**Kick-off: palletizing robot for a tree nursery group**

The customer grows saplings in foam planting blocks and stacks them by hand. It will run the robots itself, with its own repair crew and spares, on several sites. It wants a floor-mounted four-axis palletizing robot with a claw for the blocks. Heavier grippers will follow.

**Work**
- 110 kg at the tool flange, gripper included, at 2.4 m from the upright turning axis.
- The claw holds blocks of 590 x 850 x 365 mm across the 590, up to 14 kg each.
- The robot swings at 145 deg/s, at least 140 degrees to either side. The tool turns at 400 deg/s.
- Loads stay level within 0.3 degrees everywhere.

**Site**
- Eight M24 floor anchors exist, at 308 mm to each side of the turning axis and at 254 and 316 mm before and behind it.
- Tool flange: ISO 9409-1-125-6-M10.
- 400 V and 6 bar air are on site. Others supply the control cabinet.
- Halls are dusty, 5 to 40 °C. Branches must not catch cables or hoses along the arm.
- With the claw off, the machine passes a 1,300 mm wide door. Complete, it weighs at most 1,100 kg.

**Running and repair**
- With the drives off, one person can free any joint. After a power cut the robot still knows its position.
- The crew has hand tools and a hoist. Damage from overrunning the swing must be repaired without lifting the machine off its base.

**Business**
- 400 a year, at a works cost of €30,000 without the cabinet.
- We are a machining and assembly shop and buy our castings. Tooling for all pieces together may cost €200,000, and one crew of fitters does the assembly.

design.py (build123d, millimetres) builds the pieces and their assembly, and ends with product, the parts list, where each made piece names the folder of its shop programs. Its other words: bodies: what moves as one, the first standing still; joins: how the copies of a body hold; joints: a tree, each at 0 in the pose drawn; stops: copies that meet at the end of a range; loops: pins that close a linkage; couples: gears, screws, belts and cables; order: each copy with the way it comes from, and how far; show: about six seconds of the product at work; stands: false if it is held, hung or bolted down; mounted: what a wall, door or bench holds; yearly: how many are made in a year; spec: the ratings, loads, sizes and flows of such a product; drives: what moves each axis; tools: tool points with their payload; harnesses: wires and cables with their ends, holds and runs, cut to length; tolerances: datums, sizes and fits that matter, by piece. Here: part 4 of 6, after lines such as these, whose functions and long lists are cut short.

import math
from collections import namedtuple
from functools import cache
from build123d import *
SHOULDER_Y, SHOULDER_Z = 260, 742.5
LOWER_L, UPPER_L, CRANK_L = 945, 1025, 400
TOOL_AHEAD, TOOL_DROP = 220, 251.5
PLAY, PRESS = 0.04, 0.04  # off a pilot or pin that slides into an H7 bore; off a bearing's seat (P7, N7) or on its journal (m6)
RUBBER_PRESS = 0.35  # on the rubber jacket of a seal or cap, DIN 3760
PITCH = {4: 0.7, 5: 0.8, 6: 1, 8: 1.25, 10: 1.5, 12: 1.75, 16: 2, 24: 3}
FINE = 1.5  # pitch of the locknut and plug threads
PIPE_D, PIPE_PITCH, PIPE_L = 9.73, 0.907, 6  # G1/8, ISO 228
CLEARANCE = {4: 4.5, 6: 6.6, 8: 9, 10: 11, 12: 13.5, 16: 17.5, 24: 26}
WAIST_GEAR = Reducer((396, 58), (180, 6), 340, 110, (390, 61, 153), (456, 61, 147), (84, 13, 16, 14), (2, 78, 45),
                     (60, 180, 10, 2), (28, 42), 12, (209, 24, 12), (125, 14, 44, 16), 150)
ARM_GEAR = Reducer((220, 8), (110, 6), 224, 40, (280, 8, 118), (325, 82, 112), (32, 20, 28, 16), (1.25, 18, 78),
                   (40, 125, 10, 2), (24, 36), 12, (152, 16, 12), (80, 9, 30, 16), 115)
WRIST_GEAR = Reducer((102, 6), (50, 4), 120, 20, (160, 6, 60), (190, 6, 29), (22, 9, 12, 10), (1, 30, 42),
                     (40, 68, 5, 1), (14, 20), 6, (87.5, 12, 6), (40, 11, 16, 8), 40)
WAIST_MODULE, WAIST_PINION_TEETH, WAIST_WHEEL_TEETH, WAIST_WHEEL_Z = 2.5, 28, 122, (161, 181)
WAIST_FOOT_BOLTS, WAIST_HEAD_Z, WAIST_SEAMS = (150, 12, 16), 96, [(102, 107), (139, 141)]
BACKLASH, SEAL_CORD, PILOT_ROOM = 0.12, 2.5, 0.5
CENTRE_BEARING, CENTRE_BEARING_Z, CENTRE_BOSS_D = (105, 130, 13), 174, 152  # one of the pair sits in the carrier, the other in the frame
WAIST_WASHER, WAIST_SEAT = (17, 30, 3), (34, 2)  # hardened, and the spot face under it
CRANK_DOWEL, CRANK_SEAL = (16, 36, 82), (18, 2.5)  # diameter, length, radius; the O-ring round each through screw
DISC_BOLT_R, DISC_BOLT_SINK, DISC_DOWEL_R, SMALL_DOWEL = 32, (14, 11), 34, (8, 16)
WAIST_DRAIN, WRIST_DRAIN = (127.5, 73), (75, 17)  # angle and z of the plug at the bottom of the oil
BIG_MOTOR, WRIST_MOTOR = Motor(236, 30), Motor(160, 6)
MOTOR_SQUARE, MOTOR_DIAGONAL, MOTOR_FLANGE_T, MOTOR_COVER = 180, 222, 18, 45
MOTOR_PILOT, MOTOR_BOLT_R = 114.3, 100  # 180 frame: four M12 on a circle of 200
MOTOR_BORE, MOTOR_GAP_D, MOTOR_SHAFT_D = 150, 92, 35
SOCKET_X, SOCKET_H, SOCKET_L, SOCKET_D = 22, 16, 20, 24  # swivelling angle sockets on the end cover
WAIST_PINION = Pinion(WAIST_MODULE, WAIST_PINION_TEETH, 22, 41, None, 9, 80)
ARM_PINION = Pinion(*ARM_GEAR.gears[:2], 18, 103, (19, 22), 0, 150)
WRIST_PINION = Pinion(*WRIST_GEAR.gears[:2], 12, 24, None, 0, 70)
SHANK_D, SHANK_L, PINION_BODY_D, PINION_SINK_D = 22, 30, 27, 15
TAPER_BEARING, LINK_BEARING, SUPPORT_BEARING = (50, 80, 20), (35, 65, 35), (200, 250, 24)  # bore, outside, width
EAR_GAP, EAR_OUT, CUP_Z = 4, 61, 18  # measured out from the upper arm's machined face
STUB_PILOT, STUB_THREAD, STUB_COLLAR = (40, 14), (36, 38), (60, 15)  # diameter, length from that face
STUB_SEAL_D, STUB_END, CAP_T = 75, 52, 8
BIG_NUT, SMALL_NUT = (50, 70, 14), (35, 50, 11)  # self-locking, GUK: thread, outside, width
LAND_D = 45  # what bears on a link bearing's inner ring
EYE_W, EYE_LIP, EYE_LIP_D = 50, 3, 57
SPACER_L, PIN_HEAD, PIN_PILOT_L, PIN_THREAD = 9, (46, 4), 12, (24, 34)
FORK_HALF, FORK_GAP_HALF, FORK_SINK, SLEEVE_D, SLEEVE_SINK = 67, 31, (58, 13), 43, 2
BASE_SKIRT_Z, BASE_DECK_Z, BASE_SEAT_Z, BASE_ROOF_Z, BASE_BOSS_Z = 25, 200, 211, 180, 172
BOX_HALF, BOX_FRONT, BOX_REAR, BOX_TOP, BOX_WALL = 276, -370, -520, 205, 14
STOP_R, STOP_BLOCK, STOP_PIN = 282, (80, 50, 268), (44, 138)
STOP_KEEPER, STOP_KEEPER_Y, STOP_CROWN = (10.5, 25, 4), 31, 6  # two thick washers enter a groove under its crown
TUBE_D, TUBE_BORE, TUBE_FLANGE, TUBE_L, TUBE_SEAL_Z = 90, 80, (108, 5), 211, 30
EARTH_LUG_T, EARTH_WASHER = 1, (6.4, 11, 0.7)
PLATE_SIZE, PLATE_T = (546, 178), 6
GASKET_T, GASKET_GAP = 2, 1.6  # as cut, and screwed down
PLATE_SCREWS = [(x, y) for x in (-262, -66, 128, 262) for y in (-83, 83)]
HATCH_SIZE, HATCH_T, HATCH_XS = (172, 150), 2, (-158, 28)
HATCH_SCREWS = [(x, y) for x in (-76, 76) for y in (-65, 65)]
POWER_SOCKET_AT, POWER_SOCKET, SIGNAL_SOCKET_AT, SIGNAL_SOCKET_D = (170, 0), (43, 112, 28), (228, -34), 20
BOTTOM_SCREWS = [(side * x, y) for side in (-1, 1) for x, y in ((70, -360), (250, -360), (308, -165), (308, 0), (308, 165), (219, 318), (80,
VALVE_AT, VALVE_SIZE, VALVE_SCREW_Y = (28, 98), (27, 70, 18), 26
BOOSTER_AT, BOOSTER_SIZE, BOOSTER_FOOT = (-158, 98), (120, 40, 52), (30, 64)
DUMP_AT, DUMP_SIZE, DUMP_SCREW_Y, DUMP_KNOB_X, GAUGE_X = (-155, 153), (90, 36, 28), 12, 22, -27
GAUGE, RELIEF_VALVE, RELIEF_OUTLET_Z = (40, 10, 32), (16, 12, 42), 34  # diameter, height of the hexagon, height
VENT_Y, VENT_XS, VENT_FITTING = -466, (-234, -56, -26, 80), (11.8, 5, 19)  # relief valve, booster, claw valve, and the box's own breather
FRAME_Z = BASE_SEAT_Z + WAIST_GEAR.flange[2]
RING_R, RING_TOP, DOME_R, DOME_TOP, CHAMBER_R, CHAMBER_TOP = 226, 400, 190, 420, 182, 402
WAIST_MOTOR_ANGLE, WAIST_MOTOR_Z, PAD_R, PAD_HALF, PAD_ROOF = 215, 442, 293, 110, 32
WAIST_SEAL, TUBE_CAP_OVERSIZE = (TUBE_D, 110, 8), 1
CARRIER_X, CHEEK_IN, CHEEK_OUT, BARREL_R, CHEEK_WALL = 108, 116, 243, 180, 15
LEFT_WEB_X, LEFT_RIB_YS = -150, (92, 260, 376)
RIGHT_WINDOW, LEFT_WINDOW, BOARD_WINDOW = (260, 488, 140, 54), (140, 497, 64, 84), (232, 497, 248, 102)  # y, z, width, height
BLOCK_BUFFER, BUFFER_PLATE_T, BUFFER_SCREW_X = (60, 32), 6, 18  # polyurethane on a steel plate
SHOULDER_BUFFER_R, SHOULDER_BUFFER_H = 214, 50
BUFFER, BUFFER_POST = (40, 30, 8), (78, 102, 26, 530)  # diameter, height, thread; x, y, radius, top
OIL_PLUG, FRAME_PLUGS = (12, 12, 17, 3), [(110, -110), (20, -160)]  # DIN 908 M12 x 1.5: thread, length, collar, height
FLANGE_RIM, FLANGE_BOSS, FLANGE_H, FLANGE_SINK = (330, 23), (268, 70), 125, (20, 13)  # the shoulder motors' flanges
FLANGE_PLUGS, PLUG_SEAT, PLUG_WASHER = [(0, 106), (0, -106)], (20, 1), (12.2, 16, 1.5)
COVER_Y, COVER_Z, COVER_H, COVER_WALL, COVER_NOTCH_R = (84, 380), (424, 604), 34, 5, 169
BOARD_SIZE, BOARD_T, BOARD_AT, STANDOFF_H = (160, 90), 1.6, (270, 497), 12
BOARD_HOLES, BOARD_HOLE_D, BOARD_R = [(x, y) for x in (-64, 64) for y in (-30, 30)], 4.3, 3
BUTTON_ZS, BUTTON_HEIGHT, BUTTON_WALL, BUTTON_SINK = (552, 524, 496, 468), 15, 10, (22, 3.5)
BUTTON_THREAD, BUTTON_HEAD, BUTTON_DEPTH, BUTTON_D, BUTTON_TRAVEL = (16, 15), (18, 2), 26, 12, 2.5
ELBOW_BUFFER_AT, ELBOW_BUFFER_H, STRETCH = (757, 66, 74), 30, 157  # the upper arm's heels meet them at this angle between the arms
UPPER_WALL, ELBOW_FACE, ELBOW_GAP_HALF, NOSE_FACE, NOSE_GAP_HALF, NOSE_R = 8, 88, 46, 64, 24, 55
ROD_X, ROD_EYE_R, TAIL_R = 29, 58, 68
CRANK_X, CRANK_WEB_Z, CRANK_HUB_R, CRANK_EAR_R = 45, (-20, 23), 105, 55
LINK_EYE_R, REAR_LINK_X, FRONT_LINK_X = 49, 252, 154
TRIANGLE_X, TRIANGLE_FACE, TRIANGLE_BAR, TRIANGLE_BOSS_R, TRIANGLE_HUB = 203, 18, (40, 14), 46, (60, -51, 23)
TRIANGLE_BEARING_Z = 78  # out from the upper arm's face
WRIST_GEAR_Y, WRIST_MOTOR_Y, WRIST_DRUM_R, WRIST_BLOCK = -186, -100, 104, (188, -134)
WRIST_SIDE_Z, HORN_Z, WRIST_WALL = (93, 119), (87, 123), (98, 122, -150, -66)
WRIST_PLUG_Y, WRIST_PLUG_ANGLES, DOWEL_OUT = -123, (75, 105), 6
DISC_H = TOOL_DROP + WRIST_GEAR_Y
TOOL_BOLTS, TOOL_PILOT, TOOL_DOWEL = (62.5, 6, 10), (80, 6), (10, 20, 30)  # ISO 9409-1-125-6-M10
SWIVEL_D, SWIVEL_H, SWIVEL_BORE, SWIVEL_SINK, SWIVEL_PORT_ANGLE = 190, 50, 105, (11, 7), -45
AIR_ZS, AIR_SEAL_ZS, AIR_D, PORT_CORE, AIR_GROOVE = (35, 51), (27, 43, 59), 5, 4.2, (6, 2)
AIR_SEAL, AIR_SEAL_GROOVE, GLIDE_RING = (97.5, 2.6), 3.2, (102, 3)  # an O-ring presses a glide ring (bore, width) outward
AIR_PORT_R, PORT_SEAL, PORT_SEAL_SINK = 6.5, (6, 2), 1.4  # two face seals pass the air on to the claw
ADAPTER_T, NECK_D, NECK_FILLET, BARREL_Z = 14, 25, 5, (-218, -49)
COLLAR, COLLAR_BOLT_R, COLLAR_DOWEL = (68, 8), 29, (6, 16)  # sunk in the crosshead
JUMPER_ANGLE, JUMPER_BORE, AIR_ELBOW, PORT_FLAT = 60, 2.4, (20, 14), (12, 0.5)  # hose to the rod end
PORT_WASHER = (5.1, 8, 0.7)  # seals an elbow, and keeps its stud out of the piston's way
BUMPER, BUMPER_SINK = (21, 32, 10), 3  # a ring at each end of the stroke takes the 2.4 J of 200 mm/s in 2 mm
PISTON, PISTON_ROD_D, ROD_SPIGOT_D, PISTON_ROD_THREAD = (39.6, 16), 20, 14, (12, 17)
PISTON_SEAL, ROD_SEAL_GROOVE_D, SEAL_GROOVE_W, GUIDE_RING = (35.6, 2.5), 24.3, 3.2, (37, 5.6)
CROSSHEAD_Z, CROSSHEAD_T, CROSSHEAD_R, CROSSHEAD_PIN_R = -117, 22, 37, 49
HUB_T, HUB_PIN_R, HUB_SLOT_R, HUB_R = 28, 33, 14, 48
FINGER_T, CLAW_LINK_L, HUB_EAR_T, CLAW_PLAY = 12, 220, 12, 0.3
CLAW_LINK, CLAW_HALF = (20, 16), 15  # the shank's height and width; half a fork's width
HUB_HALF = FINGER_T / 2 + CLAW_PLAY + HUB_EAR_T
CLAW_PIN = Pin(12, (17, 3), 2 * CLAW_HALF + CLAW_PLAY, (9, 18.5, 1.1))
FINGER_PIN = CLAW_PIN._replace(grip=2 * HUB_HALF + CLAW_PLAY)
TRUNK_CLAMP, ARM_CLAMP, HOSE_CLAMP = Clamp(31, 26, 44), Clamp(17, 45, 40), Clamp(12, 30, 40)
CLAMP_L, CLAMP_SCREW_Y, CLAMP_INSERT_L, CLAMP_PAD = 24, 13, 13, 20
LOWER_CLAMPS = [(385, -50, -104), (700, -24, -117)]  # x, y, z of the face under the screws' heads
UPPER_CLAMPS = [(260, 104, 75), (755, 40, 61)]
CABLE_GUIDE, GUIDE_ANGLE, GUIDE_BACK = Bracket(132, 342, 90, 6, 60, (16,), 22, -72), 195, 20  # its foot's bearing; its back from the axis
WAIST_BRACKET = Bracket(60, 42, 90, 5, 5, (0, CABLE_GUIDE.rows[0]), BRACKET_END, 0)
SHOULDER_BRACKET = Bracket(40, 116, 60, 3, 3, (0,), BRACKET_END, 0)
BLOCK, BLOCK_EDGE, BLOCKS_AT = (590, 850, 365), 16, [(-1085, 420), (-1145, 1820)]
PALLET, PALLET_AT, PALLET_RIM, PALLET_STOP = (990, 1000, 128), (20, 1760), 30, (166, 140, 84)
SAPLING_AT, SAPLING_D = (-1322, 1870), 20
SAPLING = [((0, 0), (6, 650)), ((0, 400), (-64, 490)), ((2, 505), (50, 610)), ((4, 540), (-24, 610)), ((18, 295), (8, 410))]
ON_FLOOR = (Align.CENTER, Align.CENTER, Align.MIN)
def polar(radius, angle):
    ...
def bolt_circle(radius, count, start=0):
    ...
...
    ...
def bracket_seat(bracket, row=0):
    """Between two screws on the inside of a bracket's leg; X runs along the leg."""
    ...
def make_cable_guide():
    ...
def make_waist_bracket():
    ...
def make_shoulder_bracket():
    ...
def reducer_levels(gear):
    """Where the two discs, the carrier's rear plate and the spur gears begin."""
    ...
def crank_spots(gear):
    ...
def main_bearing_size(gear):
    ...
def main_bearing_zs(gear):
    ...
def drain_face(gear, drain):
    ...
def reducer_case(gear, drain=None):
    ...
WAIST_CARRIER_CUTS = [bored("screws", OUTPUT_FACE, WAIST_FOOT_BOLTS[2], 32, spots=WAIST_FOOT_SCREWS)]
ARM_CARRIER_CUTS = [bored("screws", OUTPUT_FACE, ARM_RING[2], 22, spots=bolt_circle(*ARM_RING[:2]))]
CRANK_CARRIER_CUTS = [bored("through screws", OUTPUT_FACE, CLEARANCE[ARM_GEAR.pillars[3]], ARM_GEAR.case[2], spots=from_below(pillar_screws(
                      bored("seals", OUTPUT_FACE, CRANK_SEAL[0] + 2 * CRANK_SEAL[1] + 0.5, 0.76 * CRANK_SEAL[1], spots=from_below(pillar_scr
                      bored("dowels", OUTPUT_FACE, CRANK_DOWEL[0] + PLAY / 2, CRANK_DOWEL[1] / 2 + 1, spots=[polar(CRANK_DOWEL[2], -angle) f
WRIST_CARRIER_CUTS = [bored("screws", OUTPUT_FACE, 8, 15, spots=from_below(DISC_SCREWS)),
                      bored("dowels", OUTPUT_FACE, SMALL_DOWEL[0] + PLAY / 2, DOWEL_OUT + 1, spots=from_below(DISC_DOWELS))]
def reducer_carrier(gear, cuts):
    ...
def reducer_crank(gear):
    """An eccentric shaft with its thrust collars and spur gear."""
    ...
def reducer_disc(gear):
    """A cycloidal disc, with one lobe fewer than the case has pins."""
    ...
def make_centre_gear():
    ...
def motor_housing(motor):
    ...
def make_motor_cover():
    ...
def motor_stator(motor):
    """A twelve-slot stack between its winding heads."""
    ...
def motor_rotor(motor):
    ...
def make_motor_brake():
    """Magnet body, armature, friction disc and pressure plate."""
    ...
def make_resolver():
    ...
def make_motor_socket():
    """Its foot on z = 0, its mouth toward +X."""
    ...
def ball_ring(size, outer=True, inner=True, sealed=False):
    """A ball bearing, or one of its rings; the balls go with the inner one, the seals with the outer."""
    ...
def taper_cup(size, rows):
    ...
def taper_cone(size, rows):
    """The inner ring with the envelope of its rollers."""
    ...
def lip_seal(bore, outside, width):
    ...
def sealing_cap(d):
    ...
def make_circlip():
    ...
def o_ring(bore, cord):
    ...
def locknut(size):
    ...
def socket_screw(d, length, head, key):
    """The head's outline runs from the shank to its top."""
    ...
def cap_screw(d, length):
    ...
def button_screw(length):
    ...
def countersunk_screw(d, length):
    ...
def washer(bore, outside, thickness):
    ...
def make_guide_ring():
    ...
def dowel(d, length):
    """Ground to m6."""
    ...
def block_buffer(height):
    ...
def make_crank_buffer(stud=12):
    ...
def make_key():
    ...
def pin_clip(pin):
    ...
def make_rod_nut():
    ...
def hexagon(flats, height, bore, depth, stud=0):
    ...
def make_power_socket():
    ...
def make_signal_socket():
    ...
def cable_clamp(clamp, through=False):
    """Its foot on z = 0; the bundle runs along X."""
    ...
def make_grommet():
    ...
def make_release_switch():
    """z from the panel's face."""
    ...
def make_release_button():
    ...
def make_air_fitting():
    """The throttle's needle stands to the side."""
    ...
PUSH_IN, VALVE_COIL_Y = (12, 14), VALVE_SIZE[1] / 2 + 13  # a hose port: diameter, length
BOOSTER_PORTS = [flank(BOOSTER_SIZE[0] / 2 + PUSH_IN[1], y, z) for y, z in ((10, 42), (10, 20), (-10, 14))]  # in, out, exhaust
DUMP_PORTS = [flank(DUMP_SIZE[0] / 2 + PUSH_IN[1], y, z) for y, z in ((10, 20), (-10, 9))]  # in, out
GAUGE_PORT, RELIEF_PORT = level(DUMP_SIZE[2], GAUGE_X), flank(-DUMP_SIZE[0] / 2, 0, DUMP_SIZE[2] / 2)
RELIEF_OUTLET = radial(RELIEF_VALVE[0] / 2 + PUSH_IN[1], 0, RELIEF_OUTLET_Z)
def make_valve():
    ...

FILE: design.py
def make_booster():
    """One rounded block on a foot; the regulator's knob faces the hatch."""
    length, width, height = BOOSTER_SIZE
    with BuildPart() as booster:
        extrude(Plane.YZ * oblong(0, height / 2, width, height, 6), length / 2, both=True)
        Box(*BOOSTER_FOOT, VALVE_SIZE[2], align=ON_FLOOR)
        add(shaft(height - 1, [(16, height + 2), (22, height + 14)]))
        add([port.location * ring(0, PUSH_IN[0], -PUSH_IN[1], 0) for port in BOOSTER_PORTS])
        machine([bored("screws", level(0, up=-1), CLEARANCE[4], VALVE_SIZE[2], spots=VALVE_SCREWS)])
    return booster.part


def make_dump_valve():
    """Its knob faces the hatch and takes a padlock."""
    height = DUMP_SIZE[2]
    with BuildPart() as valve:
        Box(*DUMP_SIZE, align=ON_FLOOR)
        add(Pos(DUMP_KNOB_X, 0) * shaft(height - 1, [(28, height + 6)]))
        extrude(Pos(0, 0, height) * oblong(DUMP_KNOB_X, 0, 26, 8, 3), 22)
        add([port.location * ring(0, PUSH_IN[0], -PUSH_IN[1], 0) for port in DUMP_PORTS])
        machine([bored("screws", level(height), CLEARANCE[4], height, spots=DUMP_SCREWS),
                 bored("screw heads", level(height), 8, height - VALVE_SIZE[2], spots=DUMP_SCREWS),
                 bored("padlock", rearward(DUMP_KNOB_X, -4, height + 14), 7, 8),
                 *[bored("port", port, PIPE_D, PIPE_L + 2) for port in (GAUGE_PORT, RELIEF_PORT)]])
    return valve.part


def pipe_part(d, neck, height, bore=0):
    """A G1/8 stud under a hexagon."""
    with BuildPart() as part:
        with BuildSketch():
            RegularPolygon(13 / 2, 6, major_radius=False)
        extrude(amount=neck)
        add(shaft(-PIPE_L, [(PIPE_D, neck), (d, height)]))
        if bore:
            hollow([(bore, -PIPE_L), (bore, height)])
    return part.part


def make_gauge():
    d, _, height = GAUGE
    with BuildPart() as gauge:
        add(pipe_part(*GAUGE))
        machine([bored("window", level(height), d - 4, 1)])
    return gauge.part


def make_relief_valve():
    with BuildPart() as valve:
        add(pipe_part(*RELIEF_VALVE))
        add(RELIEF_OUTLET.location * ring(0, PUSH_IN[0], -PUSH_IN[1] - RELIEF_VALVE[0] / 2, 0))
    return valve.part


def make_silencer():
    return pipe_part(11, 4, 8)


JUMPER_ELBOWS = [level(port.origin.Z, port.origin.X + PORT_WASHER[2] + AIR_ELBOW[0], 0, up).location for port, up in zip(CYLINDER_PORTS, (1, -1))]


def make_air_elbow():
    """Its stud points to -X, its hose to +Z."""
    reach, height = AIR_ELBOW
    with BuildPart() as elbow:
        add([shaft(-4, [(9, height)]), Rot(0, -90, 0) * shaft(0, [(7, reach), (5, reach + 3)])])
        add([ring(0, JUMPER_BORE + 0.2, -2, height), Rot(0, -90, 0) * ring(0, JUMPER_BORE, 0, reach + 4)], mode=Mode.SUBTRACT)
    return elbow.part


# ================================================================ the work: blocks, sapling and pallet
def make_block():
    with BuildPart() as block:
        Box(*BLOCK, align=ON_FLOOR)
        fillet(block.edges(), BLOCK_EDGE)
    return block.part


def make_sapling():
    with BuildPart() as sapling:
        for k, ((x0, z0), (x1, z1)) in enumerate(SAPLING):
            loft([Pos(0, 0, z0) * disc(x0, 0, SAPLING_D / 2 - k / 2), Pos(0, 0, z1) * disc(x1, 0, SAPLING_D / 2 - k / 2 - 0.3)])
    return sapling.part


def make_pallet_body():
    width, length, height = PALLET
    with BuildPart() as body:
        Box(*PALLET, align=ON_FLOOR)
        Box(width - 8, length - 8, height, align=ON_FLOOR, mode=Mode.SUBTRACT)
        with Locations((0, 0, 0.56 * height)):  # fork pockets
            Box(width - 180, length, height / 2, mode=Mode.SUBTRACT)
            Box(width, length - 180, height / 2, mode=Mode.SUBTRACT)
    return body.part


def make_pallet_rim():
    width, length, _ = PALLET
    with BuildPart() as rim:
        Box(width, length, PALLET_RIM, align=ON_FLOOR)
        Box(width - 2 * PALLET_RIM, length - 2 * PALLET_RIM, PALLET_RIM, align=ON_FLOOR, mode=Mode.SUBTRACT)
        with Locations((0, 0, 4)):
            Box(width - 8, length - 8, PALLET_RIM, align=ON_FLOOR, mode=Mode.SUBTRACT)
        with Locations((0, (PALLET_STOP[1] - length) / 2, PALLET_RIM)):
            Box(*PALLET_STOP, align=ON_FLOOR)
            Box(*[size - 4 for size in PALLET_STOP], align=ON_FLOOR, mode=Mode.SUBTRACT)
    return rim.part


def make_pallet_grating():
    width, length, _ = PALLET
    with BuildPart() as grating:
        with BuildSketch():
            Rectangle(width - 10, length - 10)
            with GridLocations((width - 18) / 20, (length - 18) / 10, 20, 10):
                Rectangle(width / 20 - 10, length / 10 - 30, mode=Mode.SUBTRACT)
        extrude(amount=PALLET_RIM - 4)
    return grating.part


# ================================================================ where everything stands
def link_place(pivot, angle, x=0):
    return Plane((x, pivot.Y, pivot.Z), x_dir=(0, *polar(1, angle)), z_dir=(1, 0, 0)).location


def point(place, x=0, y=0, z=0):
    return (place * Pos(x, y, z)).position


def way(place, x=0, y=0, z=0):
    return point(place, x, y, z) - place.position


def spread(places, spots, z=0, turn=Location()):
    """One place for each spot on each of the places."""
    return [place * Pos(x, y, z) * turn for place in places for x, y in spots]


def lifted(places, z):
    return spread(places, CENTRE, z)


OVER = Rot(180, 0, 0)
SHOULDER = Vector(0, SHOULDER_Y, SHOULDER_Z)
LOWER_ARM = link_place(SHOULDER, LOWER_ANGLE)
CRANK = link_place(SHOULDER, CRANK_ANGLE, CRANK_X)
ELBOW = point(LOWER_ARM, LOWER_L)
UPPER_ARM = link_place(ELBOW, UPPER_ANGLE)
WRIST = link_place(point(UPPER_ARM, UPPER_L), 0)
DRIVE_ROD = link_place(point(CRANK, CRANK_L), LOWER_ANGLE, ROD_X)
TRIANGLE = link_place(ELBOW, 0, TRIANGLE_X)
REAR_LINK = link_place(FRAME_PIN_FACE.origin, LOWER_ANGLE, REAR_LINK_X)
FRONT_LINK = link_place(point(TRIANGLE, *FRONT_PIN), UPPER_ANGLE, FRONT_LINK_X)
TOOL = WRIST * on_tool_axis(-TOOL_DROP).location

WAIST_DRIVE = [Pos(0, 0, BASE_SEAT_Z)]
ARM_DRIVES = [flank(side * CARRIER_X, SHOULDER_Y, SHOULDER_Z).location for side in (-1, 1)]
WRIST_DRIVE = [WRIST * on_tool_axis(WRIST_GEAR_Y).location]
MOTOR_FLANGES = lifted(ARM_DRIVES, ARM_GEAR.flange[2])
BIG_MOTORS = [WAIST_MOTOR_FACE.location, *lifted(MOTOR_FLANGES, FLANGE_H)]
SMALL_MOTOR = [WRIST * on_tool_axis(WRIST_MOTOR_Y).location]
ROTORS = [BIG_MOTORS[0] * Rot(0, 0, mesh_turn(WAIST_MOTOR_ANGLE, WAIST_WHEEL_TEETH, WAIST_PINION_TEETH) - WAIST_MOTOR_ANGLE), *BIG_MOTORS[1:]]
PINIONS = lifted(ROTORS, -BIG_MOTOR.shaft) + lifted(SMALL_MOTOR, -WRIST_MOTOR.shaft)
MOTOR_SOCKETS = [motor * Plane.XZ.offset(MOTOR_SQUARE / 2).location * Pos(x, BIG_MOTOR.length - MOTOR_COVER / 2) * Rot(0, 0, swivel)
                 for motor, swivel in zip(BIG_MOTORS, (-135, -90, -90)) for x in (-SOCKET_X, SOCKET_X)]
TUBE = Pos(0, 0, TUBE_SEAT_Z - TUBE_FLANGE[1])
DRAINS = [drive[0] * drain_face(gear, drain).offset(-1).location
          for drive, gear, drain in ((WAIST_DRIVE, WAIST_GEAR, WAIST_DRAIN), (WRIST_DRIVE, WRIST_GEAR, WRIST_DRAIN))]
PLUG_SEATS = lifted(spread([Location()], FRAME_PLUGS, DOME_TOP) + spread(MOTOR_FLANGES, FLANGE_PLUGS, FLANGE_BOSS[1]), -PLUG_SEAT[1])
SHOULDER_BUFFERS, ELBOW_BUFFERS = [plane.location for plane in BUFFER_SEATS], [LOWER_ARM * plane.location for plane in ELBOW_BUFFER_SEATS]
ARM_BUFFER = LOWER_ARM * LOWER_BUFFER_FACE.location
CYLINDER = TOOL * Rot(0, 0, JUMPER_ANGLE)

# elbow right and left, wrist right and left
STUBS = [UPPER_ARM * level(side * face, x, up=side).location for x, face in ((0, ELBOW_FACE), (UPPER_L, NOSE_FACE)) for side in (1, -1)]
# frame, triangle rear, triangle front, horn
LINK_PINS = [FRAME_PIN_FACE.location, TRIANGLE * Pos(*REAR_PIN, TRIANGLE_FACE), TRIANGLE * Pos(*FRONT_PIN, -TRIANGLE_FACE) * OVER,
             WRIST * Pos(*FRONT_PIN, HORN_Z[1])]
FORKS = [DRIVE_ROD, DRIVE_ROD * Pos(LOWER_L, 0)]
LINK_BEARINGS = lifted(LINK_PINS, SPACER_L) + lifted(FORKS, EYE_BEARING_Z) + lifted(STUBS[:1], TRIANGLE_BEARING_Z)

FINGER_PLANES = [TOOL * Rot(0, 0, angle) * Plane.XZ.location for angle in FINGER_ANGLES]
FINGERS = spread(FINGER_PLANES, [(HUB_PIN_R, HUB_Z)])
CLAW_LINKS = spread(FINGER_PLANES, [(CROSSHEAD_PIN_R, CROSSHEAD_Z)], turn=Rot(0, 0, -LINK_SLANT))
FINGER_PINS, CLAW_PINS = lifted(FINGERS, -HUB_HALF), spread(CLAW_LINKS, [(0, 0), (CLAW_LINK_L, 0)], -CLAW_HALF)

PLATE = [BOX_FACE.offset(GASKET_GAP).location]
HATCHES = spread(PLATE, [(x, 0) for x in HATCH_XS], PLATE_T + GASKET_GAP)
WINDOW_SEAL = flank(LEFT_WEB_X, *LEFT_WINDOW[:2], 1).location
BOARD = [BOARD_WALL.offset(STANDOFF_H).location]
COVER = [COVER_FACE.offset(GASKET_GAP).location]
BUTTONS = spread([COVER[0] * BUTTON_FACE.location], BUTTON_SPOTS, -BUTTON_SINK[1])
GROMMET_AT = COVER[0] * Pos(-LEFT_WINDOW[0], LEFT_WINDOW[1], COVER_H - COVER_WALL)
VALVE, BOOSTER, BOTTOM_Z = VALVE_FACE.location, BOOSTER_FACE.location, BASE_SKIRT_Z - GASKET_GAP - HATCH_T
DUMP = DUMP_FACE.location
RELIEF_AT = DUMP * RELIEF_PORT.location
SILENCERS = spread([VENT_FACE.location], VENTS)
VENT_FITTINGS = spread(SILENCERS[:3], CENTRE, -BOX_WALL, OVER)
EARTHS = [*spread([EARTH_FACE.location], EARTH_SCREWS), FRAME_EARTH_FACE.location]
KEEPERS = spread([STOP_DECK_FACE.location], KEEPER_SCREWS)
BRACKET_FEET = [WAIST_BRACKET_FOOT.location, SHOULDER_BRACKET_FOOT.location]
GUIDE_JOINT = BRACKET_FEET[0] * bracket_seat(WAIST_BRACKET)
GUIDE = GUIDE_JOINT * Pos(0, 0, -WAIST_BRACKET.t - CABLE_GUIDE.t) * OVER * bracket_seat(CABLE_GUIDE).inverse()
# in the box, then on the guide's top and foot
TRUNK_CLAMPS = [BASE_CLAMP_FACE.offset(-BOX_WALL).location * OVER, *[GUIDE * bracket_seat(CABLE_GUIDE, row) for row in CABLE_GUIDE.rows],
                GUIDE * Pos(CABLE_GUIDE.inset - CABLE_GUIDE.foot, 0, CABLE_GUIDE.t) * Rot(0, 0, CABLE_GUIDE.turn)]
ARM_CLAMPS = [BRACKET_FEET[1] * bracket_seat(SHOULDER_BRACKET),
              *[LOWER_ARM * Pos(x, y, z + CLAMP_PAD) for x, y, z in LOWER_CLAMPS],
              *[UPPER_ARM * Pos(x, y, z - CLAMP_PAD) * OVER for x, y, z in UPPER_CLAMPS]]
WRIST_CLAMP = [WRIST * HOSE_CLAMP_FACE.location]


def disc_places(gear, drives):
    first, second, _, _ = reducer_levels(gear)
    half, throw = gear.stack[1] / 2, gear.pins[3]
    return [drive * place for drive in drives for place in (Pos(throw, 0, first + half), Pos(-throw, 0, second + half) * Rot(0, 180, 0))]


def bearing_places(gear, drives):
    return [drive * Pos(0, 0, z) for drive in drives for z in main_bearing_zs(gear)]


def at(places, piece):
    return [place * piece for place in places]


if __name__ == "__main__":
    assembly = Compound(children=[
        # castings
        Location() * make_base(),  # Base-1
        Location() * make_frame(),  # Frame-1
        LOWER_ARM * make_lower_arm(),  # Lower arm-1
        CRANK * make_crank(),  # Crank-1
        DRIVE_ROD * make_drive_rod(),  # Drive rod-1
        UPPER_ARM * make_upper_arm(),  # Upper arm-1
        TRIANGLE * make_triangle(),  # Triangle-1
        REAR_LINK * make_rear_link(),  # Rear link-1
        FRONT_LINK * make_front_link(),  # Front link-1
        WRIST * make_wrist_housing(),  # Wrist housing-1
        *at(MOTOR_FLANGES, make_motor_flange()),  # Motor flange
        *at(COVER, make_board_cover()),  # Board cover
        # waist reducer
        *at(WAIST_DRIVE, reducer_case(WAIST_GEAR, WAIST_DRAIN)),  # Waist reducer case
        *at(WAIST_DRIVE, reducer_carrier(WAIST_GEAR, WAIST_CARRIER_CUTS)),  # Waist reducer carrier
        *at(spread(WAIST_DRIVE, crank_spots(WAIST_GEAR)), reducer_crank(WAIST_GEAR)),  # Waist reducer planet
        *at(disc_places(WAIST_GEAR, WAIST_DRIVE), reducer_disc(WAIST_GEAR)),  # Waist reducer disc
        *at(bearing_places(WAIST_GEAR, WAIST_DRIVE), ball_ring(main_bearing_size(WAIST_GEAR))),  # Waist reducer bearing
        *at(WAIST_DRIVE, make_centre_gear()),  # Centre gear
        *at(lifted(WAIST_DRIVE, reducer_levels(WAIST_GEAR)[3] - 2 - CENTRE_BEARING[2]), ball_ring(CENTRE_BEARING)),  # Centre gear lower bearing
        *at(lifted(WAIST_DRIVE, CENTRE_BEARING_Z), ball_ring(CENTRE_BEARING, inner=False)),  # Centre bearing outer ring
        *at(lifted(WAIST_DRIVE, CENTRE_BEARING_Z), ball_ring(CENTRE_BEARING, outer=False)),  # Centre bearing inner ring
        *at(lifted(WAIST_DRIVE, WAIST_GEAR.ring_z), o_ring(WAIST_GEAR.case[0] - 1.6 * SEAL_CORD, SEAL_CORD)),  # Waist O ring
        *at(spread(WAIST_DRIVE, WAIST_CASE_SCREWS, WAIST_HEAD_Z, OVER), cap_screw(12, 70)),  # Waist case screw
        *at(spread([WAIST_FOOT_SEAT.location], WAIST_FOOT_SCREWS), washer(*WAIST_WASHER)),  # Waist carrier washer
        *at(spread([WAIST_FOOT_SEAT.location], WAIST_FOOT_SCREWS, WAIST_WASHER[2]), cap_screw(16, 65)),  # Waist carrier screw
        TUBE * make_cable_tube(),  # Cable tube-1
        TUBE * Pos(0, 0, TUBE_SEAL_Z) * o_ring(TUBE_GROOVE[0], SEAL_CORD),  # Tube O ring-1
        Pos(0, 0, DOME_TOP - CAP_T) * OVER * lip_seal(*WAIST_SEAL),  # Tube seal-1
        Pos(0, 0, DOME_TOP - CAP_T) * Rot(0, 0, GUIDE_ANGLE) * make_tube_cap(),  # Tube cap-1
        Pos(0, STOP_R, FRAME_Z) * make_stop_pin(),  # Stop pin-1
        *at(KEEPERS, washer(*STOP_KEEPER)),  # Keeper washer
        *at(lifted(KEEPERS, STOP_KEEPER[2]), cap_screw(10, 20)),  # Keeper screw
        # shoulder reducers, left and right
        *at(ARM_DRIVES, reducer_case(ARM_GEAR)),  # Arm reducer case
        *at(ARM_DRIVES[:1], reducer_carrier(ARM_GEAR, ARM_CARRIER_CUTS)),  # Arm reducer carrier
        *at(ARM_DRIVES[1:], reducer_carrier(ARM_GEAR, CRANK_CARRIER_CUTS)),  # Crank reducer carrier
        *at(spread(ARM_DRIVES, crank_spots(ARM_GEAR)), reducer_crank(ARM_GEAR)),  # Arm reducer planet
        *at(disc_places(ARM_GEAR, ARM_DRIVES), reducer_disc(ARM_GEAR)),  # Arm reducer disc
        *at(bearing_places(ARM_GEAR, ARM_DRIVES), ball_ring(main_bearing_size(ARM_GEAR))),  # Arm reducer bearing
        *at(lifted(ARM_DRIVES, ARM_GEAR.ring_z), o_ring(ARM_GEAR.case[0] - 1.6 * SEAL_CORD, SEAL_CORD)),  # Arm O ring
        *at(spread([LOWER_ARM], ARM_RING_SCREWS, ARM_RING_Z), cap_screw(12, 50)),  # Arm carrier screw
        *at(spread(ARM_DRIVES[1:], pillar_screws(ARM_GEAR), reducer_levels(ARM_GEAR)[3] - 2), cap_screw(16, 130)),  # Crank carrier screw
        *at(spread(ARM_DRIVES[1:], pillar_screws(ARM_GEAR), 0.38 * CRANK_SEAL[1]), o_ring(*CRANK_SEAL)),  # Crank O ring
        *at(spread([CRANK * CRANK_FACE.location], CRANK_DOWELS, -CRANK_DOWEL[1] / 2), dowel(*CRANK_DOWEL[:2])),  # Crank dowel
        *at(spread(MOTOR_FLANGES, bolt_circle(*ARM_GEAR.bolts[:2]), FLANGE_RIM[1] - FLANGE_SINK[1]), cap_screw(12, 60)),  # Arm case screw

        *at(lifted(ARM_DRIVES[1:], -SUPPORT_BEARING[2]), ball_ring(SUPPORT_BEARING, inner=False, sealed=True)),  # Support bearing outer ring
        *at(lifted(ARM_DRIVES[1:], -SUPPORT_BEARING[2]), ball_ring(SUPPORT_BEARING, outer=False)),  # Support bearing inner ring
        # wrist reducer, turning disc and air swivel
        *at(WRIST_DRIVE, reducer_case(WRIST_GEAR, WRIST_DRAIN)),  # Wrist reducer case
        *at(WRIST_DRIVE, reducer_carrier(WRIST_GEAR, WRIST_CARRIER_CUTS)),  # Wrist reducer carrier
        *at(spread(WRIST_DRIVE, crank_spots(WRIST_GEAR)), reducer_crank(WRIST_GEAR)),  # Wrist reducer planet
        *at(disc_places(WRIST_GEAR, WRIST_DRIVE), reducer_disc(WRIST_GEAR)),  # Wrist reducer disc
        *at(bearing_places(WRIST_GEAR, WRIST_DRIVE), ball_ring(main_bearing_size(WRIST_GEAR))),  # Wrist reducer bearing
        *at(lifted(WRIST_DRIVE, WRIST_GEAR.ring_z), o_ring(WRIST_GEAR.case[0] - 1.6 * SEAL_CORD, SEAL_CORD)),  # Wrist O ring
        *at(spread([TOOL], DISC_DOWELS, DISC_H + DOWEL_OUT - SMALL_DOWEL[1]), dowel(*SMALL_DOWEL)),  # Disc dowel
        *at(spread([TOOL], DISC_SCREWS, PILOT_FLOOR.origin.Z + DISC_BOLT_SINK[1], OVER), cap_screw(8, 60)),  # Wrist carrier screw
        *at(spread([TOOL], bolt_circle(*WRIST_GEAR.bolts[:2]), SWIVEL_Z + SWIVEL_SINK[1], OVER), cap_screw(6, 80)),  # Wrist case screw
        TOOL * make_turning_disc(),  # Turning disc-1
        TOOL * make_swivel_ring(),  # Swivel ring-1
        *at([TOOL * Pos(0, 0, z) for z in AIR_SEAL_ZS], o_ring(*AIR_SEAL)),  # Swivel O ring
        *at([TOOL * Pos(0, 0, z - GLIDE_RING[1] / 2) for z in AIR_SEAL_ZS], washer(GLIDE_RING[0], SWIVEL_BORE, GLIDE_RING[1])),  # Glide ring
        *at([TOOL * port.location for port in SWIVEL_PORTS], make_air_fitting()),  # Air fitting
        TOOL * Pos(*TOOL_DOWEL_AT, -DOWEL_OUT) * dowel(*TOOL_DOWEL[:2]),  # Tool dowel-1
        # waist, shoulder and crank motors
        *at(BIG_MOTORS, motor_housing(BIG_MOTOR)),  # Motor housing
        *at(BIG_MOTORS, motor_stator(BIG_MOTOR)),  # Motor stator
        *at(ROTORS, motor_rotor(BIG_MOTOR)),  # Motor rotor
        *at(lifted(BIG_MOTORS, 3), ball_ring((MOTOR_SHAFT_D + PLAY, 72, 17))),  # Motor front bearing
        *at(lifted(BIG_MOTORS, BIG_MOTOR.length - 80), ball_ring((25 + PLAY, 52, 15))),  # Motor rear bearing
        *at(lifted(BIG_MOTORS, BIG_MOTOR.length - 65), make_motor_brake()),  # Motor brake
        *at(lifted(BIG_MOTORS, BIG_MOTOR.length - 35), make_resolver()),  # Motor resolver
        *at(lifted(BIG_MOTORS, BIG_MOTOR.length - MOTOR_COVER), make_motor_cover()),  # Motor cover
        *at(MOTOR_SOCKETS, make_motor_socket()),  # Motor socket
        # wrist motor
        *at(SMALL_MOTOR, motor_housing(WRIST_MOTOR)),  # Wrist motor housing
        *at(SMALL_MOTOR, motor_stator(WRIST_MOTOR)),  # Wrist motor stator
        *at(SMALL_MOTOR, motor_rotor(WRIST_MOTOR)),  # Wrist motor rotor
        *at(lifted(SMALL_MOTOR, 3), ball_ring((MOTOR_SHAFT_D + PLAY, 72, 17))),  # Wrist motor front bearing
        *at(lifted(SMALL_MOTOR, WRIST_MOTOR.length - 80), ball_ring((25 + PLAY, 52, 15))),  # Wrist motor rear bearing
        *at(lifted(SMALL_MOTOR, WRIST_MOTOR.length - 65), make_motor_brake()),  # Wrist motor brake
        *at(lifted(SMALL_MOTOR, WRIST_MOTOR.length - 35), make_resolver()),  # Wrist motor resolver
        *at(lifted(SMALL_MOTOR, WRIST_MOTOR.length - MOTOR_COVER), make_motor_cover()),  # Wrist motor cover
        # pinions and motor fixings
        *at(spread(BIG_MOTORS + SMALL_MOTOR, MOTOR_SCREWS, MOTOR_FLANGE_T), cap_screw(12, 35)),  # Motor screw
        *at(lifted(BIG_MOTORS + SMALL_MOTOR, -2.5), o_ring(MOTOR_PILOT - 3.2, 2)),  # Motor O ring
        *at(PINIONS[:1], make_waist_pinion()),  # Waist pinion
        *at(PINIONS[1:3], make_arm_pinion()),  # Arm pinion
        *at(PINIONS[3:], make_wrist_pinion()),  # Wrist pinion
        *at(PINIONS, make_key()),  # Pinion key
        *at(spread(PINIONS[:1], CENTRE, WAIST_PINION.sink - WAIST_PINION.reach, OVER), cap_screw(8, WAIST_PINION.screw)),  # Waist pinion screw
        *at(spread(PINIONS[1:3], CENTRE, -ARM_PINION.reach, OVER), cap_screw(8, ARM_PINION.screw)),  # Arm pinion screw
        *at(spread(PINIONS[3:], CENTRE, -WRIST_PINION.reach, OVER), cap_screw(8, WRIST_PINION.screw)),  # Wrist pinion screw
        *at(PLUG_SEATS, washer(*PLUG_WASHER)),  # Plug washer
        *at([WRIST * plug.offset(-0.5).location for plug in WRIST_PLUGS], socket_screw(OIL_PLUG[0], 10, [(OIL_PLUG[0], 0)], 6)),  # Wrist plug
        *at(DRAINS, socket_screw(OIL_PLUG[0], 10, [(OIL_PLUG[0], 0)], 6)),  # Drain plug
        *at(lifted(PLUG_SEATS, PLUG_WASHER[2]), socket_screw(*OIL_PLUG[:2], [(OIL_PLUG[0], 0), (OIL_PLUG[2], 0), OIL_PLUG[2:]], 6)),  # Oil plug
        # elbow and wrist pivots
        *at(STUBS[:1], make_elbow_shaft()),  # Elbow shaft
        *at(STUBS[1:], make_stub_shaft()),  # Stub shaft
        *at(lifted(STUBS, EAR_GAP + 1), lip_seal(STUB_COLLAR[0], STUB_SEAL_D, CAP_T)),  # Pivot seal
        *at(lifted(STUBS, CUP_Z), taper_cup(TAPER_BEARING, 1)),  # Pivot bearing cup
        *at(lifted(STUBS, CUP_Z), taper_cone(TAPER_BEARING, 1)),  # Pivot bearing cone
        *at(lifted(STUBS, NUT_Z), locknut(BIG_NUT)),  # Pivot locknut
        *at(lifted(STUBS[1:], EAR_OUT - CAP_T), sealing_cap(TAPER_BEARING[1])),  # Pivot cap
        *at(spread(STUBS[:1], CENTRE, EAR_OUT, OVER), lip_seal(LAND_D, TAPER_BEARING[1], CAP_T)),  # Elbow seal
        # link pivots
        *at(LINK_BEARINGS, taper_cup(LINK_BEARING, 2)),  # Link bearing cup
        *at(LINK_BEARINGS, taper_cone(LINK_BEARING, 2)),  # Link bearing cone
        *at(lifted(LINK_BEARINGS, LINK_BEARING[2]), make_circlip()),  # Link circlip
        *at(LINK_PINS, make_link_pin()),  # Link pin
        *at(LINK_PINS, make_link_spacer()),  # Link spacer
        *at(lifted(LINK_BEARINGS[:4], EYE_W - EYE_LIP - CAP_T) + lifted([TRIANGLE], TRIANGLE_HUB[2] - CAP_T), sealing_cap(LINK_BEARING[1])),  # Link cap
        *at(FORKS, make_rod_pin()),  # Rod pin
        *at(lifted(FORKS, -FORK_GAP_HALF - SLEEVE_SINK), make_rod_sleeve()),  # Rod sleeve
        *at(spread(FORKS, CENTRE, EYE_W / 2, OVER), lip_seal(LAND_D, LINK_BEARING[1], CAP_T - 1)),  # Rod seal
        *at(spread(FORKS, CENTRE, -FORK_SEAT_Z, OVER) + lifted(STUBS[:1], TRIANGLE_NUT_Z), locknut(SMALL_NUT)),  # Link locknut
        # buffers
        *at(SHOULDER_BUFFERS, block_buffer(SHOULDER_BUFFER_H)),  # Shoulder buffer
        *at(ELBOW_BUFFERS, block_buffer(ELBOW_BUFFER_H)),  # Elbow buffer
        *at(spread([*SHOULDER_BUFFERS, *ELBOW_BUFFERS, ARM_BUFFER], BUFFER_SCREWS, BUFFER_PLATE_T), cap_screw(6, 16)),  # Stop screw
        Pos(*BUFFER_POST[:2], BUFFER_POST[3]) * make_crank_buffer(),  # Crank buffer-1
        ARM_BUFFER * block_buffer(SHOULDER_BUFFER_H),  # Arm buffer-1
        # claw
        TOOL * make_claw_adapter(),  # Claw adapter-1
        *at(spread([TOOL], TOOL_SCREWS, -ADAPTER_T, OVER), countersunk_screw(10, 30)),  # Tool screw
        CYLINDER * make_claw_cylinder(),  # Claw cylinder-1
        *at(spread([TOOL], CYLINDER_SCREWS, TOOL_PILOT[1]), countersunk_screw(8, 20)),  # Cylinder screw
        *at(spread([TOOL], CYLINDER_DOWELS, -ADAPTER_T), dowel(*SMALL_DOWEL)),  # Cylinder dowel
        *at(spread([TOOL], AIR_PORTS, BOSS_TOP + (PORT_SEAL_SINK + 0.1) / 2), o_ring(*PORT_SEAL)),  # Neck O ring
        *at([CYLINDER * port.location for port in CYLINDER_PORTS], washer(*PORT_WASHER)),  # Port washer
        *at([CYLINDER * place for place in JUMPER_ELBOWS], make_air_elbow()),  # Air elbow
        TOOL * make_claw_piston(),  # Claw piston-1
        TOOL * make_rod_gland(),  # Rod gland-1
        *at([TOOL * cut.plane.offset(-BUMPER_SINK).location for cut in BUMPER_SEATS], washer(BUMPER[0], BUMPER[1] + RUBBER_PRESS, BUMPER[2])),  # Piston bumper
        *at([TOOL * Pos(0, 0, z) for z in (PISTON_GROOVES[0][0], GLAND_SEAL_Z)], o_ring(*PISTON_SEAL)),  # Cylinder O ring
        TOOL * Pos(0, 0, PISTON_GROOVES[1][0]) * make_guide_ring(),  # Guide ring-1
        TOOL * Pos(0, 0, ROD_SEAL_Z) * o_ring(PISTON_ROD_D, PISTON_SEAL[1]),  # Rod O ring-1
        TOOL * Pos(0, 0, ROD_NUT_Z) * OVER * make_rod_nut(),  # Rod nut-1
        *at(spread([TOOL], COLLAR_SCREWS, CROSSHEAD_Z - CROSSHEAD_T / 2, OVER), cap_screw(6, 20)),  # Crosshead screw
        *at(spread([TOOL], COLLAR_DOWELS, COLLAR_TOP - COLLAR_DOWEL[1]), dowel(*COLLAR_DOWEL)),  # Crosshead dowel
        TOOL * Pos(0, 0, CROSSHEAD_Z) * make_crosshead(),  # Crosshead-1
        TOOL * Pos(0, 0, HUB_Z) * make_claw_hub(),  # Claw hub-1
        *at(lifted(FINGERS, -FINGER_T / 2), make_finger()),  # Finger
        *at(spread(CLAW_LINKS, CENTRE, CLAW_HALF, CLAW_LINK_SIDE.location.inverse()), make_claw_link()),  # Claw link
        *at(CLAW_PINS, make_claw_pin()),  # Claw pin
        *at(lifted(CLAW_PINS, CLAW_PIN.grip), pin_clip(CLAW_PIN)),  # Claw clip
        *at(FINGER_PINS, make_finger_pin()),  # Finger pin
        *at(lifted(FINGER_PINS, FINGER_PIN.grip), pin_clip(FINGER_PIN)),  # Finger clip
        # connector box
        BOX_FACE.location * make_box_gasket(),  # Box gasket-1
        *at(PLATE, make_connector_plate()),  # Connector plate
        *at(spread(PLATE, PLATE_SCREWS, PLATE_T), button_screw(16)),  # Plate screw
        *at(lifted(HATCHES, -GASKET_GAP), make_hatch_gasket()),  # Hatch gasket
        *at(HATCHES, make_hatch()),  # Hatch
        *at(spread(HATCHES, HATCH_SCREWS, HATCH_T), button_screw(10)),  # Hatch screw
        *at(spread(PLATE, [POWER_SOCKET_AT], PLATE_T), make_power_socket()),  # Power socket
        *at(spread(PLATE, POWER_SPOTS, PLATE_T + 4), cap_screw(4, 10)),  # Socket screw
        *at(spread(PLATE, [SIGNAL_SOCKET_AT], PLATE_T), make_signal_socket()),  # Signal socket
        *at(spread(PLATE, [SIGNAL_SOCKET_AT], -3), hexagon(24, 3, SIGNAL_SOCKET_D, 3)),  # Socket nut
        *at(lifted(EARTHS, EARTH_LUG_T), washer(*EARTH_WASHER)),  # Earth lock washer
        *at(lifted(EARTHS, EARTH_LUG_T + EARTH_WASHER[2]), cap_screw(6, 10)),  # Earth screw
        VALVE * make_valve(),  # Claw valve-1
        BOOSTER * make_booster(),  # Pressure booster-1
        DUMP * make_dump_valve(),  # Dump valve-1
        DUMP * GAUGE_PORT.location * make_gauge(),  # Pressure gauge-1
        RELIEF_AT * make_relief_valve(),  # Relief valve-1
        *at(lifted(spread([VALVE, BOOSTER], VALVE_SCREWS) + spread([DUMP], DUMP_SCREWS), VALVE_SIZE[2]), cap_screw(4, 25)),  # Valve screw
        *at(VENT_FITTINGS, pipe_part(*VENT_FITTING, 4.5)),  # Exhaust fitting
        *at(SILENCERS, make_silencer()),  # Silencer
        Pos(0, 0, BOTTOM_Z + HATCH_T) * make_glide_sheet(),  # Glide sheet-1
        Pos(0, 0, BASE_SKIRT_Z - GASKET_T) * make_bottom_gasket(),  # Bottom gasket-1
        Pos(0, 0, BOTTOM_Z) * make_bottom_plate(),  # Bottom plate-1
        *at(spread([Location()], BOTTOM_SCREWS, BOTTOM_Z, OVER), button_screw(10)),  # Bottom screw
        # measurement board
        *at(BOARD, make_measurement_board()),  # Measurement board
        *at(spread(BOARD, BOARD_HOLES, -STANDOFF_H), hexagon(7, STANDOFF_H, 4, 8, 6)),  # Standoff
        *at(spread(BOARD, BOARD_HOLES, BOARD_T), cap_screw(4, 8)),  # Board screw
        COVER_FACE.location * make_cover_gasket(),  # Cover gasket-1
        *at(spread(COVER, COVER_SPOTS, COVER_H - COVER_SINK), cap_screw(6, 35)),  # Cover screw
        GROMMET_AT * make_grommet(),  # Grommet-1
        *at(BUTTONS, make_release_switch()),  # Release switch
        *at(BUTTONS, make_release_button()),  # Release button
        *at(lifted(BUTTONS, BUTTON_SINK[1] - BUTTON_WALL - 3), hexagon(18, 3, BUTTON_THREAD[0], 3)),  # Switch nut
        WINDOW_SEAL * make_window_seal(),  # Window seal-1
        # cable clamps
        BRACKET_FEET[0] * make_waist_bracket(),  # Waist bracket-1
        BRACKET_FEET[1] * make_shoulder_bracket(),  # Shoulder bracket-1
        GUIDE * make_cable_guide(),  # Cable guide-1
        *at(TRUNK_CLAMPS, cable_clamp(TRUNK_CLAMP)),  # Trunk clamp
        *at(ARM_CLAMPS, cable_clamp(ARM_CLAMP)),  # Arm clamp
        *at(WRIST_CLAMP, cable_clamp(HOSE_CLAMP, through=True)),  # Hose clamp
        *at([foot * Pos(*spot, bracket.t) for foot, bracket in zip(BRACKET_FEET, (WAIST_BRACKET, SHOULDER_BRACKET)) for spot in foot_screws(bracket)]
            + spread([GUIDE_JOINT], CLAMP_SCREWS) + spread(ARM_CLAMPS[:1], CLAMP_SCREWS, -SHOULDER_BRACKET.t, OVER),
            cap_screw(6, 12)),  # Bracket screw
        *at(spread(TRUNK_CLAMPS[1:2], CLAMP_SCREWS, -CABLE_GUIDE.t - WAIST_BRACKET.t, OVER), cap_screw(6, 20)),  # Waist clamp screw
        *at(spread(TRUNK_CLAMPS[2:], CLAMP_SCREWS, -CABLE_GUIDE.t, OVER), button_screw(16)),  # Guide screw
        *at(spread(TRUNK_CLAMPS[:1], CLAMP_SCREWS, -BOX_WALL, OVER), cap_screw(6, 25)),  # Trunk clamp screw
        *at(spread(ARM_CLAMPS[1:], CLAMP_SCREWS, -CLAMP_PAD, OVER), cap_screw(6, 30)),  # Arm clamp screw
        *at(spread(WRIST_CLAMP, CLAMP_SCREWS, HOSE_CLAMP.height + HOSE_CLAMP.bore / 2 + 5), cap_screw(6, 50)),  # Hose clamp screw
        # the work
        *at([Pos(spot) for spot in BLOCKS_AT], make_block()),  # Block
        Pos(*SAPLING_AT, BLOCK[2]) * make_sapling(),  # Sapling-1
        Pos(PALLET_AT) * make_pallet_body(),  # Pallet body-1
        Pos(*PALLET_AT, PALLET[2]) * make_pallet_rim(),  # Pallet rim-1
        Pos(*PALLET_AT, PALLET[2] + 4) * make_pallet_grating(),  # Pallet grating-1
    ])


# ================================================================ the product
def of(name, *numbers):
    return [f"{name}-{number}" for number in numbers or (1,)]


def batch(name, count, group=0):
    """The copies of one group of count: batch("Screw", 4, 1) are Screw-5 to Screw-8."""
    return of(name, *range(group * count + 1, (group + 1) * count + 1))


def made(material, finish, *names):
    return {name: {"folder": name.lower().replace(" ", "_"), "material": material, "finish": finish} for name in names}


def bought(name, finish, material, grams, **more):
    return {"bought": name, "finish": finish, "material": material, "grams": grams, **more}


def thread(male, d, z0, z1, pitch=None, spots=CENTRE):
    return [{"male": male, "d": d, "pitch": pitch or PITCH[d], "from": [x, y, z0], "to": [x, y, z1]} for x, y in spots]


def sunk_thread(male, plane, d, depth, pitch=None):
    return {"male": male, "d": d, "pitch": pitch or PITCH[d], "from": plane.origin, "to": plane.offset(-depth).origin}


def fine_threads(cuts):
    return [sunk_thread(False, cut.plane, cut.d, cut.depth, cut.pitch) for cut in cuts if cut.kind == "tap" and cut.d > 20]


def reducer_pieces(joint, name, finish, grams):
    return {f"{joint} reducer {part}": bought(name, finish if part in ("case", "carrier") else "ground steel", "steel", weight)
            for part, weight in zip(("case", "carrier", "planet", "disc", "bearing"), grams)}


MOTOR_PARTS = {"housing": "#c4c4c4 paint", "stator": "copper", "front bearing": "ground steel", "rear bearing": "ground steel",
               "brake": "blackened steel", "resolver": "brass", "cover": "#c4c4c4 paint", "rotor": "ground steel"}


def motor_pieces(prefix, name, grams, motor):
    pieces = {f"{prefix} {part}": bought(name, finish, "aluminium" if "paint" in finish else "steel", weight)
              for (part, finish), weight in zip(MOTOR_PARTS.items(), grams)}
    pieces[f"{prefix} rotor"]["threads"] = thread(False, 8, SHANK_L + 1 - motor.shaft, SHANK_L + 22 - motor.shaft)
    return pieces


GREY, DARK, BLACK, IRON, LIGHT_ALLOY, MILD = "#c4c4c4 paint", "#303030 paint", "#1c1c1c paint", "ductile iron", "aluminium A356", "mild steel S235"
BIG_MOTOR_NAME = ("AC servo motor 180 frame, 400 V, 5.5 kW at 2500 rpm, 4000 rpm at most, 82 V per 1000 rpm, 21 N m rated at 15.5 A, 50 N m peak, "
                  "with resolver, PTC thermal protector and 24 V brake 32 N m")
WRIST_MOTOR_NAME = ("AC servo motor 180 frame short, 400 V, 2 kW at 3000 rpm, 4000 rpm at most, 78 V per 1000 rpm, 6.4 N m rated at 5 A, 19 N m peak, "
                    "with resolver, PTC thermal protector and 24 V brake")
WAIST_GEAR_NAME = "hollow two-stage cycloidal reducer 320C with centre gear, 35.6 to 1, 3136 N m"
ARM_GEAR_NAME = "two-stage cycloidal reducer 320E, 174 to 1, 3136 N m"
BUTTON_NAME = "panel push button 16 mm, momentary, normally open, flush, 3 A at 24 V DC, 250 V, IP65"
PALLET_NAME = "steel pallet 990 x 1000 with grating deck"
NBR = ("black rubber", "rubber NBR")
BEARING_STEEL = ("ground steel", "bearing steel 100Cr6")
PIPE_STUD, CLAMP_INSERTS = thread(True, PIPE_D, 0, -PIPE_L, PIPE_PITCH), thread(False, 6, 0, CLAMP_INSERT_L, spots=CLAMP_SCREWS)
# The drives' screws are class 12.9. They, the pivot shafts and the rod gland go in with thread locker, which no join names
# The carrier joints hold an emergency stop: lower arm 18,800 N m by friction, crank 18,000 and turning disc 1,700 with their dowels.
SCREWS = {"Waist case screw": "M12x70", "Waist carrier screw": "M16x65", "Arm carrier screw": "M12x50", "Crank carrier screw": "M16x130",
          "Arm case screw": "M12x60", "Wrist carrier screw": "M8x60", "Wrist case screw": "M6x80", "Motor screw": "M12x35",
          "Waist pinion screw": "M8x80", "Arm pinion screw": "M8x150", "Wrist pinion screw": "M8x70", "Stop screw": "M6x16",
          "Socket screw": "M4x10", "Earth screw": "M6x10", "Valve screw": "M4x25", "Board screw": "M4x8", "Cover screw": "M6x35",
          "Bracket screw": "M6x12", "Trunk clamp screw": "M6x25", "Arm clamp screw": "M6x30", "Hose clamp screw": "M6x50", "Crosshead screw": "M6x20",
          "Keeper screw": "M10x20", "Waist clamp screw": "M6x20"}
O_RINGS = {"Waist": "386x2.5", "Arm": "276x2.5", "Wrist": "156x2.5", "Motor": "111.1x2", "Tube": "86.2x2.5", "Crank": "18x2.5",
           "Swivel": "97.5x2.6", "Neck": "6x2", "Cylinder": "35.6x2.5", "Rod": "20x2.5"}
DOWELS = {"Tool": "10x20", "Crank": "16x36", "Disc": "8x16", "Cylinder": "8x16", "Crosshead": "6x16"}

PIECES = {
    **made(IRON, DARK, "Base"),
    **made(IRON, GREY, "Frame", "Motor flange", "Lower arm", "Crank", "Drive rod", "Upper arm", "Wrist housing"),
    **made(IRON, GREY, "Triangle", "Rear link"),  # both work in bending, and hold the flange level
    **made(LIGHT_ALLOY, GREY, "Front link", "Board cover"),
    **made("alloy steel 42CrMo4", "blackened steel", "Stub shaft", "Elbow shaft", "Link pin", "Rod pin", "Claw pin", "Finger pin",
           "Claw link", "Claw cylinder", "Claw piston"),
    **made("cast iron", "blackened steel", "Rod gland"),
    **made("steel C45", "blackened steel", "Link spacer", "Rod sleeve", "Cable tube", "Turning disc", "Claw adapter", "Crosshead", "Claw hub"),
    **made("case-hardening steel 16MnCr5", "ground steel", "Waist pinion", "Arm pinion", "Wrist pinion"),
    **made("aluminium 6061-T6", "#141414 anodised aluminium", "Swivel ring"),
    **made("structural steel S355", BLACK, "Finger"),
    **made("structural steel S355", "zinc steel", "Stop pin"),
    **made(MILD, DARK, "Connector plate", "Hatch", "Bottom plate"),
    **made(MILD, "zinc steel", "Waist bracket", "Shoulder bracket"),

    **made("rubber NBR", "black rubber", "Box gasket", "Hatch gasket", "Bottom gasket", "Cover gasket", "Window seal"),
    **made("FR4", "green plastic", "Measurement board"),
    **made(MILD, "zinc steel", "Cable guide"),
    **made("rubber NBR", "grey rubber", "Tube cap"),
    **made("acetal (POM)", "white plastic", "Glide sheet"),
    **reducer_pieces("Waist", WAIST_GEAR_NAME, DARK, (24000, 40000, 1000, 3500, 1500)),
    "Centre gear": bought(WAIST_GEAR_NAME, "ground steel", "steel", 11000),
    "Centre gear lower bearing": bought(WAIST_GEAR_NAME, *BEARING_STEEL, 330),
    "Centre bearing outer ring": bought("thin section ball bearing 61821, 105 x 130 x 13", *BEARING_STEEL, 150),
    "Centre bearing inner ring": bought("thin section ball bearing 61821, 105 x 130 x 13", *BEARING_STEEL, 180),
    **reducer_pieces("Arm", ARM_GEAR_NAME, "steel", (15000, 18000, 1300, 3400, 900)),
    "Crank reducer carrier": bought(ARM_GEAR_NAME, "steel", "steel", 18000),
    **reducer_pieces("Wrist", "two-stage cycloidal reducer 40E, 57 to 1, 412 N m", GREY, (3900, 3000, 200, 650, 250)),
    **motor_pieces("Motor", BIG_MOTOR_NAME, (6000, 10500, 290, 130, 2400, 250, 1500, 5800), BIG_MOTOR),
    "Motor socket": bought(BIG_MOTOR_NAME, "nickel", "zinc", 70),
    **motor_pieces("Wrist motor", WRIST_MOTOR_NAME, (4000, 3800, 290, 130, 2400, 250, 1500, 2100), WRIST_MOTOR),
    **{name: {"bought": f"ISO4762 {size}"} for name, size in SCREWS.items()},
    "Plate screw": {"bought": "ISO7380 M6x16", "finish": "blackened steel"},
    "Hatch screw": {"bought": "ISO7380 M6x10", "finish": "blackened steel"},
    "Bottom screw": {"bought": "ISO7380 M6x10", "finish": "blackened steel"},
    "Guide screw": {"bought": "ISO7380 M6x16"},
    "Tool screw": {"bought": "ISO10642 M10x30", "finish": "blackened steel"},
    "Cylinder screw": {"bought": "ISO10642 M8x20", "finish": "blackened steel"},
    "Rod nut": {"bought": "ISO7040 M12", "finish": "blackened steel"},
    **{f"{name} dowel": {"bought": f"ISO2338 {size}"} for name, size in DOWELS.items()},
    "Claw clip": {"bought": "DIN6799 9", "finish": "blackened steel"},
    "Finger clip": {"bought": "DIN6799 9", "finish": "blackened steel"},
    "Link circlip": bought("circlip for bores DIN 472 65 x 2.5", "blackened steel", "spring steel", 18, flexible=True),
    "Waist carrier washer": bought("hardened washer 17 x 30 x 3, 300 HV", "blackened steel", "steel", 11),
    "Earth lock washer": bought("serrated lock washer DIN 6798 A 6.4", "zinc steel", "steel", 0.4),
    "Keeper washer": bought("thick washer DIN 7349 10.5 x 25 x 4", "zinc steel", "steel", 13),
    "Plug washer": bought("copper washer DIN 7603 A 12 x 16 x 1.5", "copper", "copper", 1),
    **{name: bought("taper screw plug DIN906 M12x1.5, with sealant", "zinc steel", "steel", 7, threads=thread(True, 12, 0, -10, FINE))
       for name in ("Wrist plug", "Drain plug")},
    **{f"{name} O ring": {"bought": f"ORING {size}"} for name, size in O_RINGS.items()},
    "Glide ring": bought("rotary seal ring 102 x 105 x 3, self-lubricating polyurethane, to 1 m/s", "black plastic", "TPU", 2),
    "Guide ring": bought("split piston guide ring 37 x 40 x 5.6, filled PTFE", "black plastic", "PTFE", 2, flexible=True),
    "Pinion key": bought("parallel key DIN 6885 A 6 x 6 x 20", "steel", "steel", 5),
    "Oil plug": bought("screw plug DIN908 M12x1.5, steel, hexagon socket 6", "zinc steel", "steel", 14, threads=thread(True, 12, 0, -OIL_PLUG[1], FINE)),
    "Support bearing outer ring": bought("sealed and greased ball bearing 61840-2RS, 200 x 250 x 24, C3", *BEARING_STEEL, 1200),
    "Support bearing inner ring": bought("sealed and greased ball bearing 61840-2RS, 200 x 250 x 24, C3", *BEARING_STEEL, 1500),
    "Pivot bearing cup": bought("taper roller bearing 32010, 50 x 80 x 20", *BEARING_STEEL, 125),
    "Pivot bearing cone": bought("taper roller bearing 32010, 50 x 80 x 20", *BEARING_STEEL, 245),
    "Link bearing cup": bought("sealed double-row taper roller bearing 35 x 65 x 35", *BEARING_STEEL, 200),
    "Link bearing cone": bought("sealed double-row taper roller bearing 35 x 65 x 35", *BEARING_STEEL, 290),
    "Pivot locknut": bought("self-locking shaft nut GUK M50x1.5, nylon insert", "steel", "steel", 160, threads=thread(False, BIG_NUT[0], 0, BIG_NUT[2], FINE)),
    "Link locknut": bought("self-locking shaft nut GUK M35x1.5, nylon insert", "steel", "steel", 65, threads=thread(False, SMALL_NUT[0], 0, SMALL_NUT[2], FINE)),
    "Tube seal": bought("rotary shaft seal 90 x 110 x 8, type A, nbr", *NBR, 55),
    "Pivot seal": bought("rotary shaft seal 60 x 75 x 8, type A, nbr", *NBR, 30),
    "Elbow seal": bought("rotary shaft seal 45 x 80 x 8, type A, nbr", *NBR, 50),
    "Rod seal": bought("rotary shaft seal 45 x 65 x 7, type A, nbr", *NBR, 28),
    "Pivot cap": bought("sealing cap VK 80 x 8, nbr on a steel cup", GREY, "rubber NBR", 45),
    "Link cap": bought("sealing cap VK 65 x 8, nbr on a steel cup", GREY, "rubber NBR", 32),
    **{name: bought("polyurethane block buffer 60 x 32 x 50 on a steel plate, 92 Shore A", "#c4c4c4 rubber", "rubber", 180)
       for name in ("Shoulder buffer", "Arm buffer")},
    "Elbow buffer": bought("polyurethane block buffer 60 x 32 x 30 on a steel plate, 92 Shore A", "#c4c4c4 rubber", "rubber", 135),
    "Crank buffer": bought("polyurethane buffer 40 x 30, stud M8 x 12", "black rubber", "rubber", 75, threads=thread(True, 8, 0, -12)),
    "Piston bumper": bought("polyurethane buffer ring 21 x 32 x 10, 95 Shore A", "black rubber", "rubber", 6),
    "Port washer": bought("sealing washer for M5 air fittings 5.1 x 8 x 0.7, stainless steel faced with NBR", "stainless steel", "stainless steel", 0.2),
    "Air elbow": bought("swivelling push-in air elbow M5 for 4 mm hose, 20 bar", BLACK, "brass", 6, threads=[sunk_thread(True, flank(-AIR_ELBOW[0], side=1), 5, 3)]),
    "Air fitting": bought("swivelling push-in one-way throttle M5 for 6 mm hose, 20 bar, meter-out, set to 200 mm/s", "nickel", "brass", 11,
                          threads=thread(True, 5, 0, -5)),
    "Claw valve": bought("pneumatic solenoid valve 5/2, 20 bar, 24 V DC 2 W, 6 mm push-in ports, common piped exhaust", "aluminium", "aluminium", 140),
    "Pressure booster": bought("air pressure booster 4 to 1 with relieving regulator, set to 16 bar, 6 mm push-in ports, piped exhaust",
                               "aluminium", "aluminium", 700),
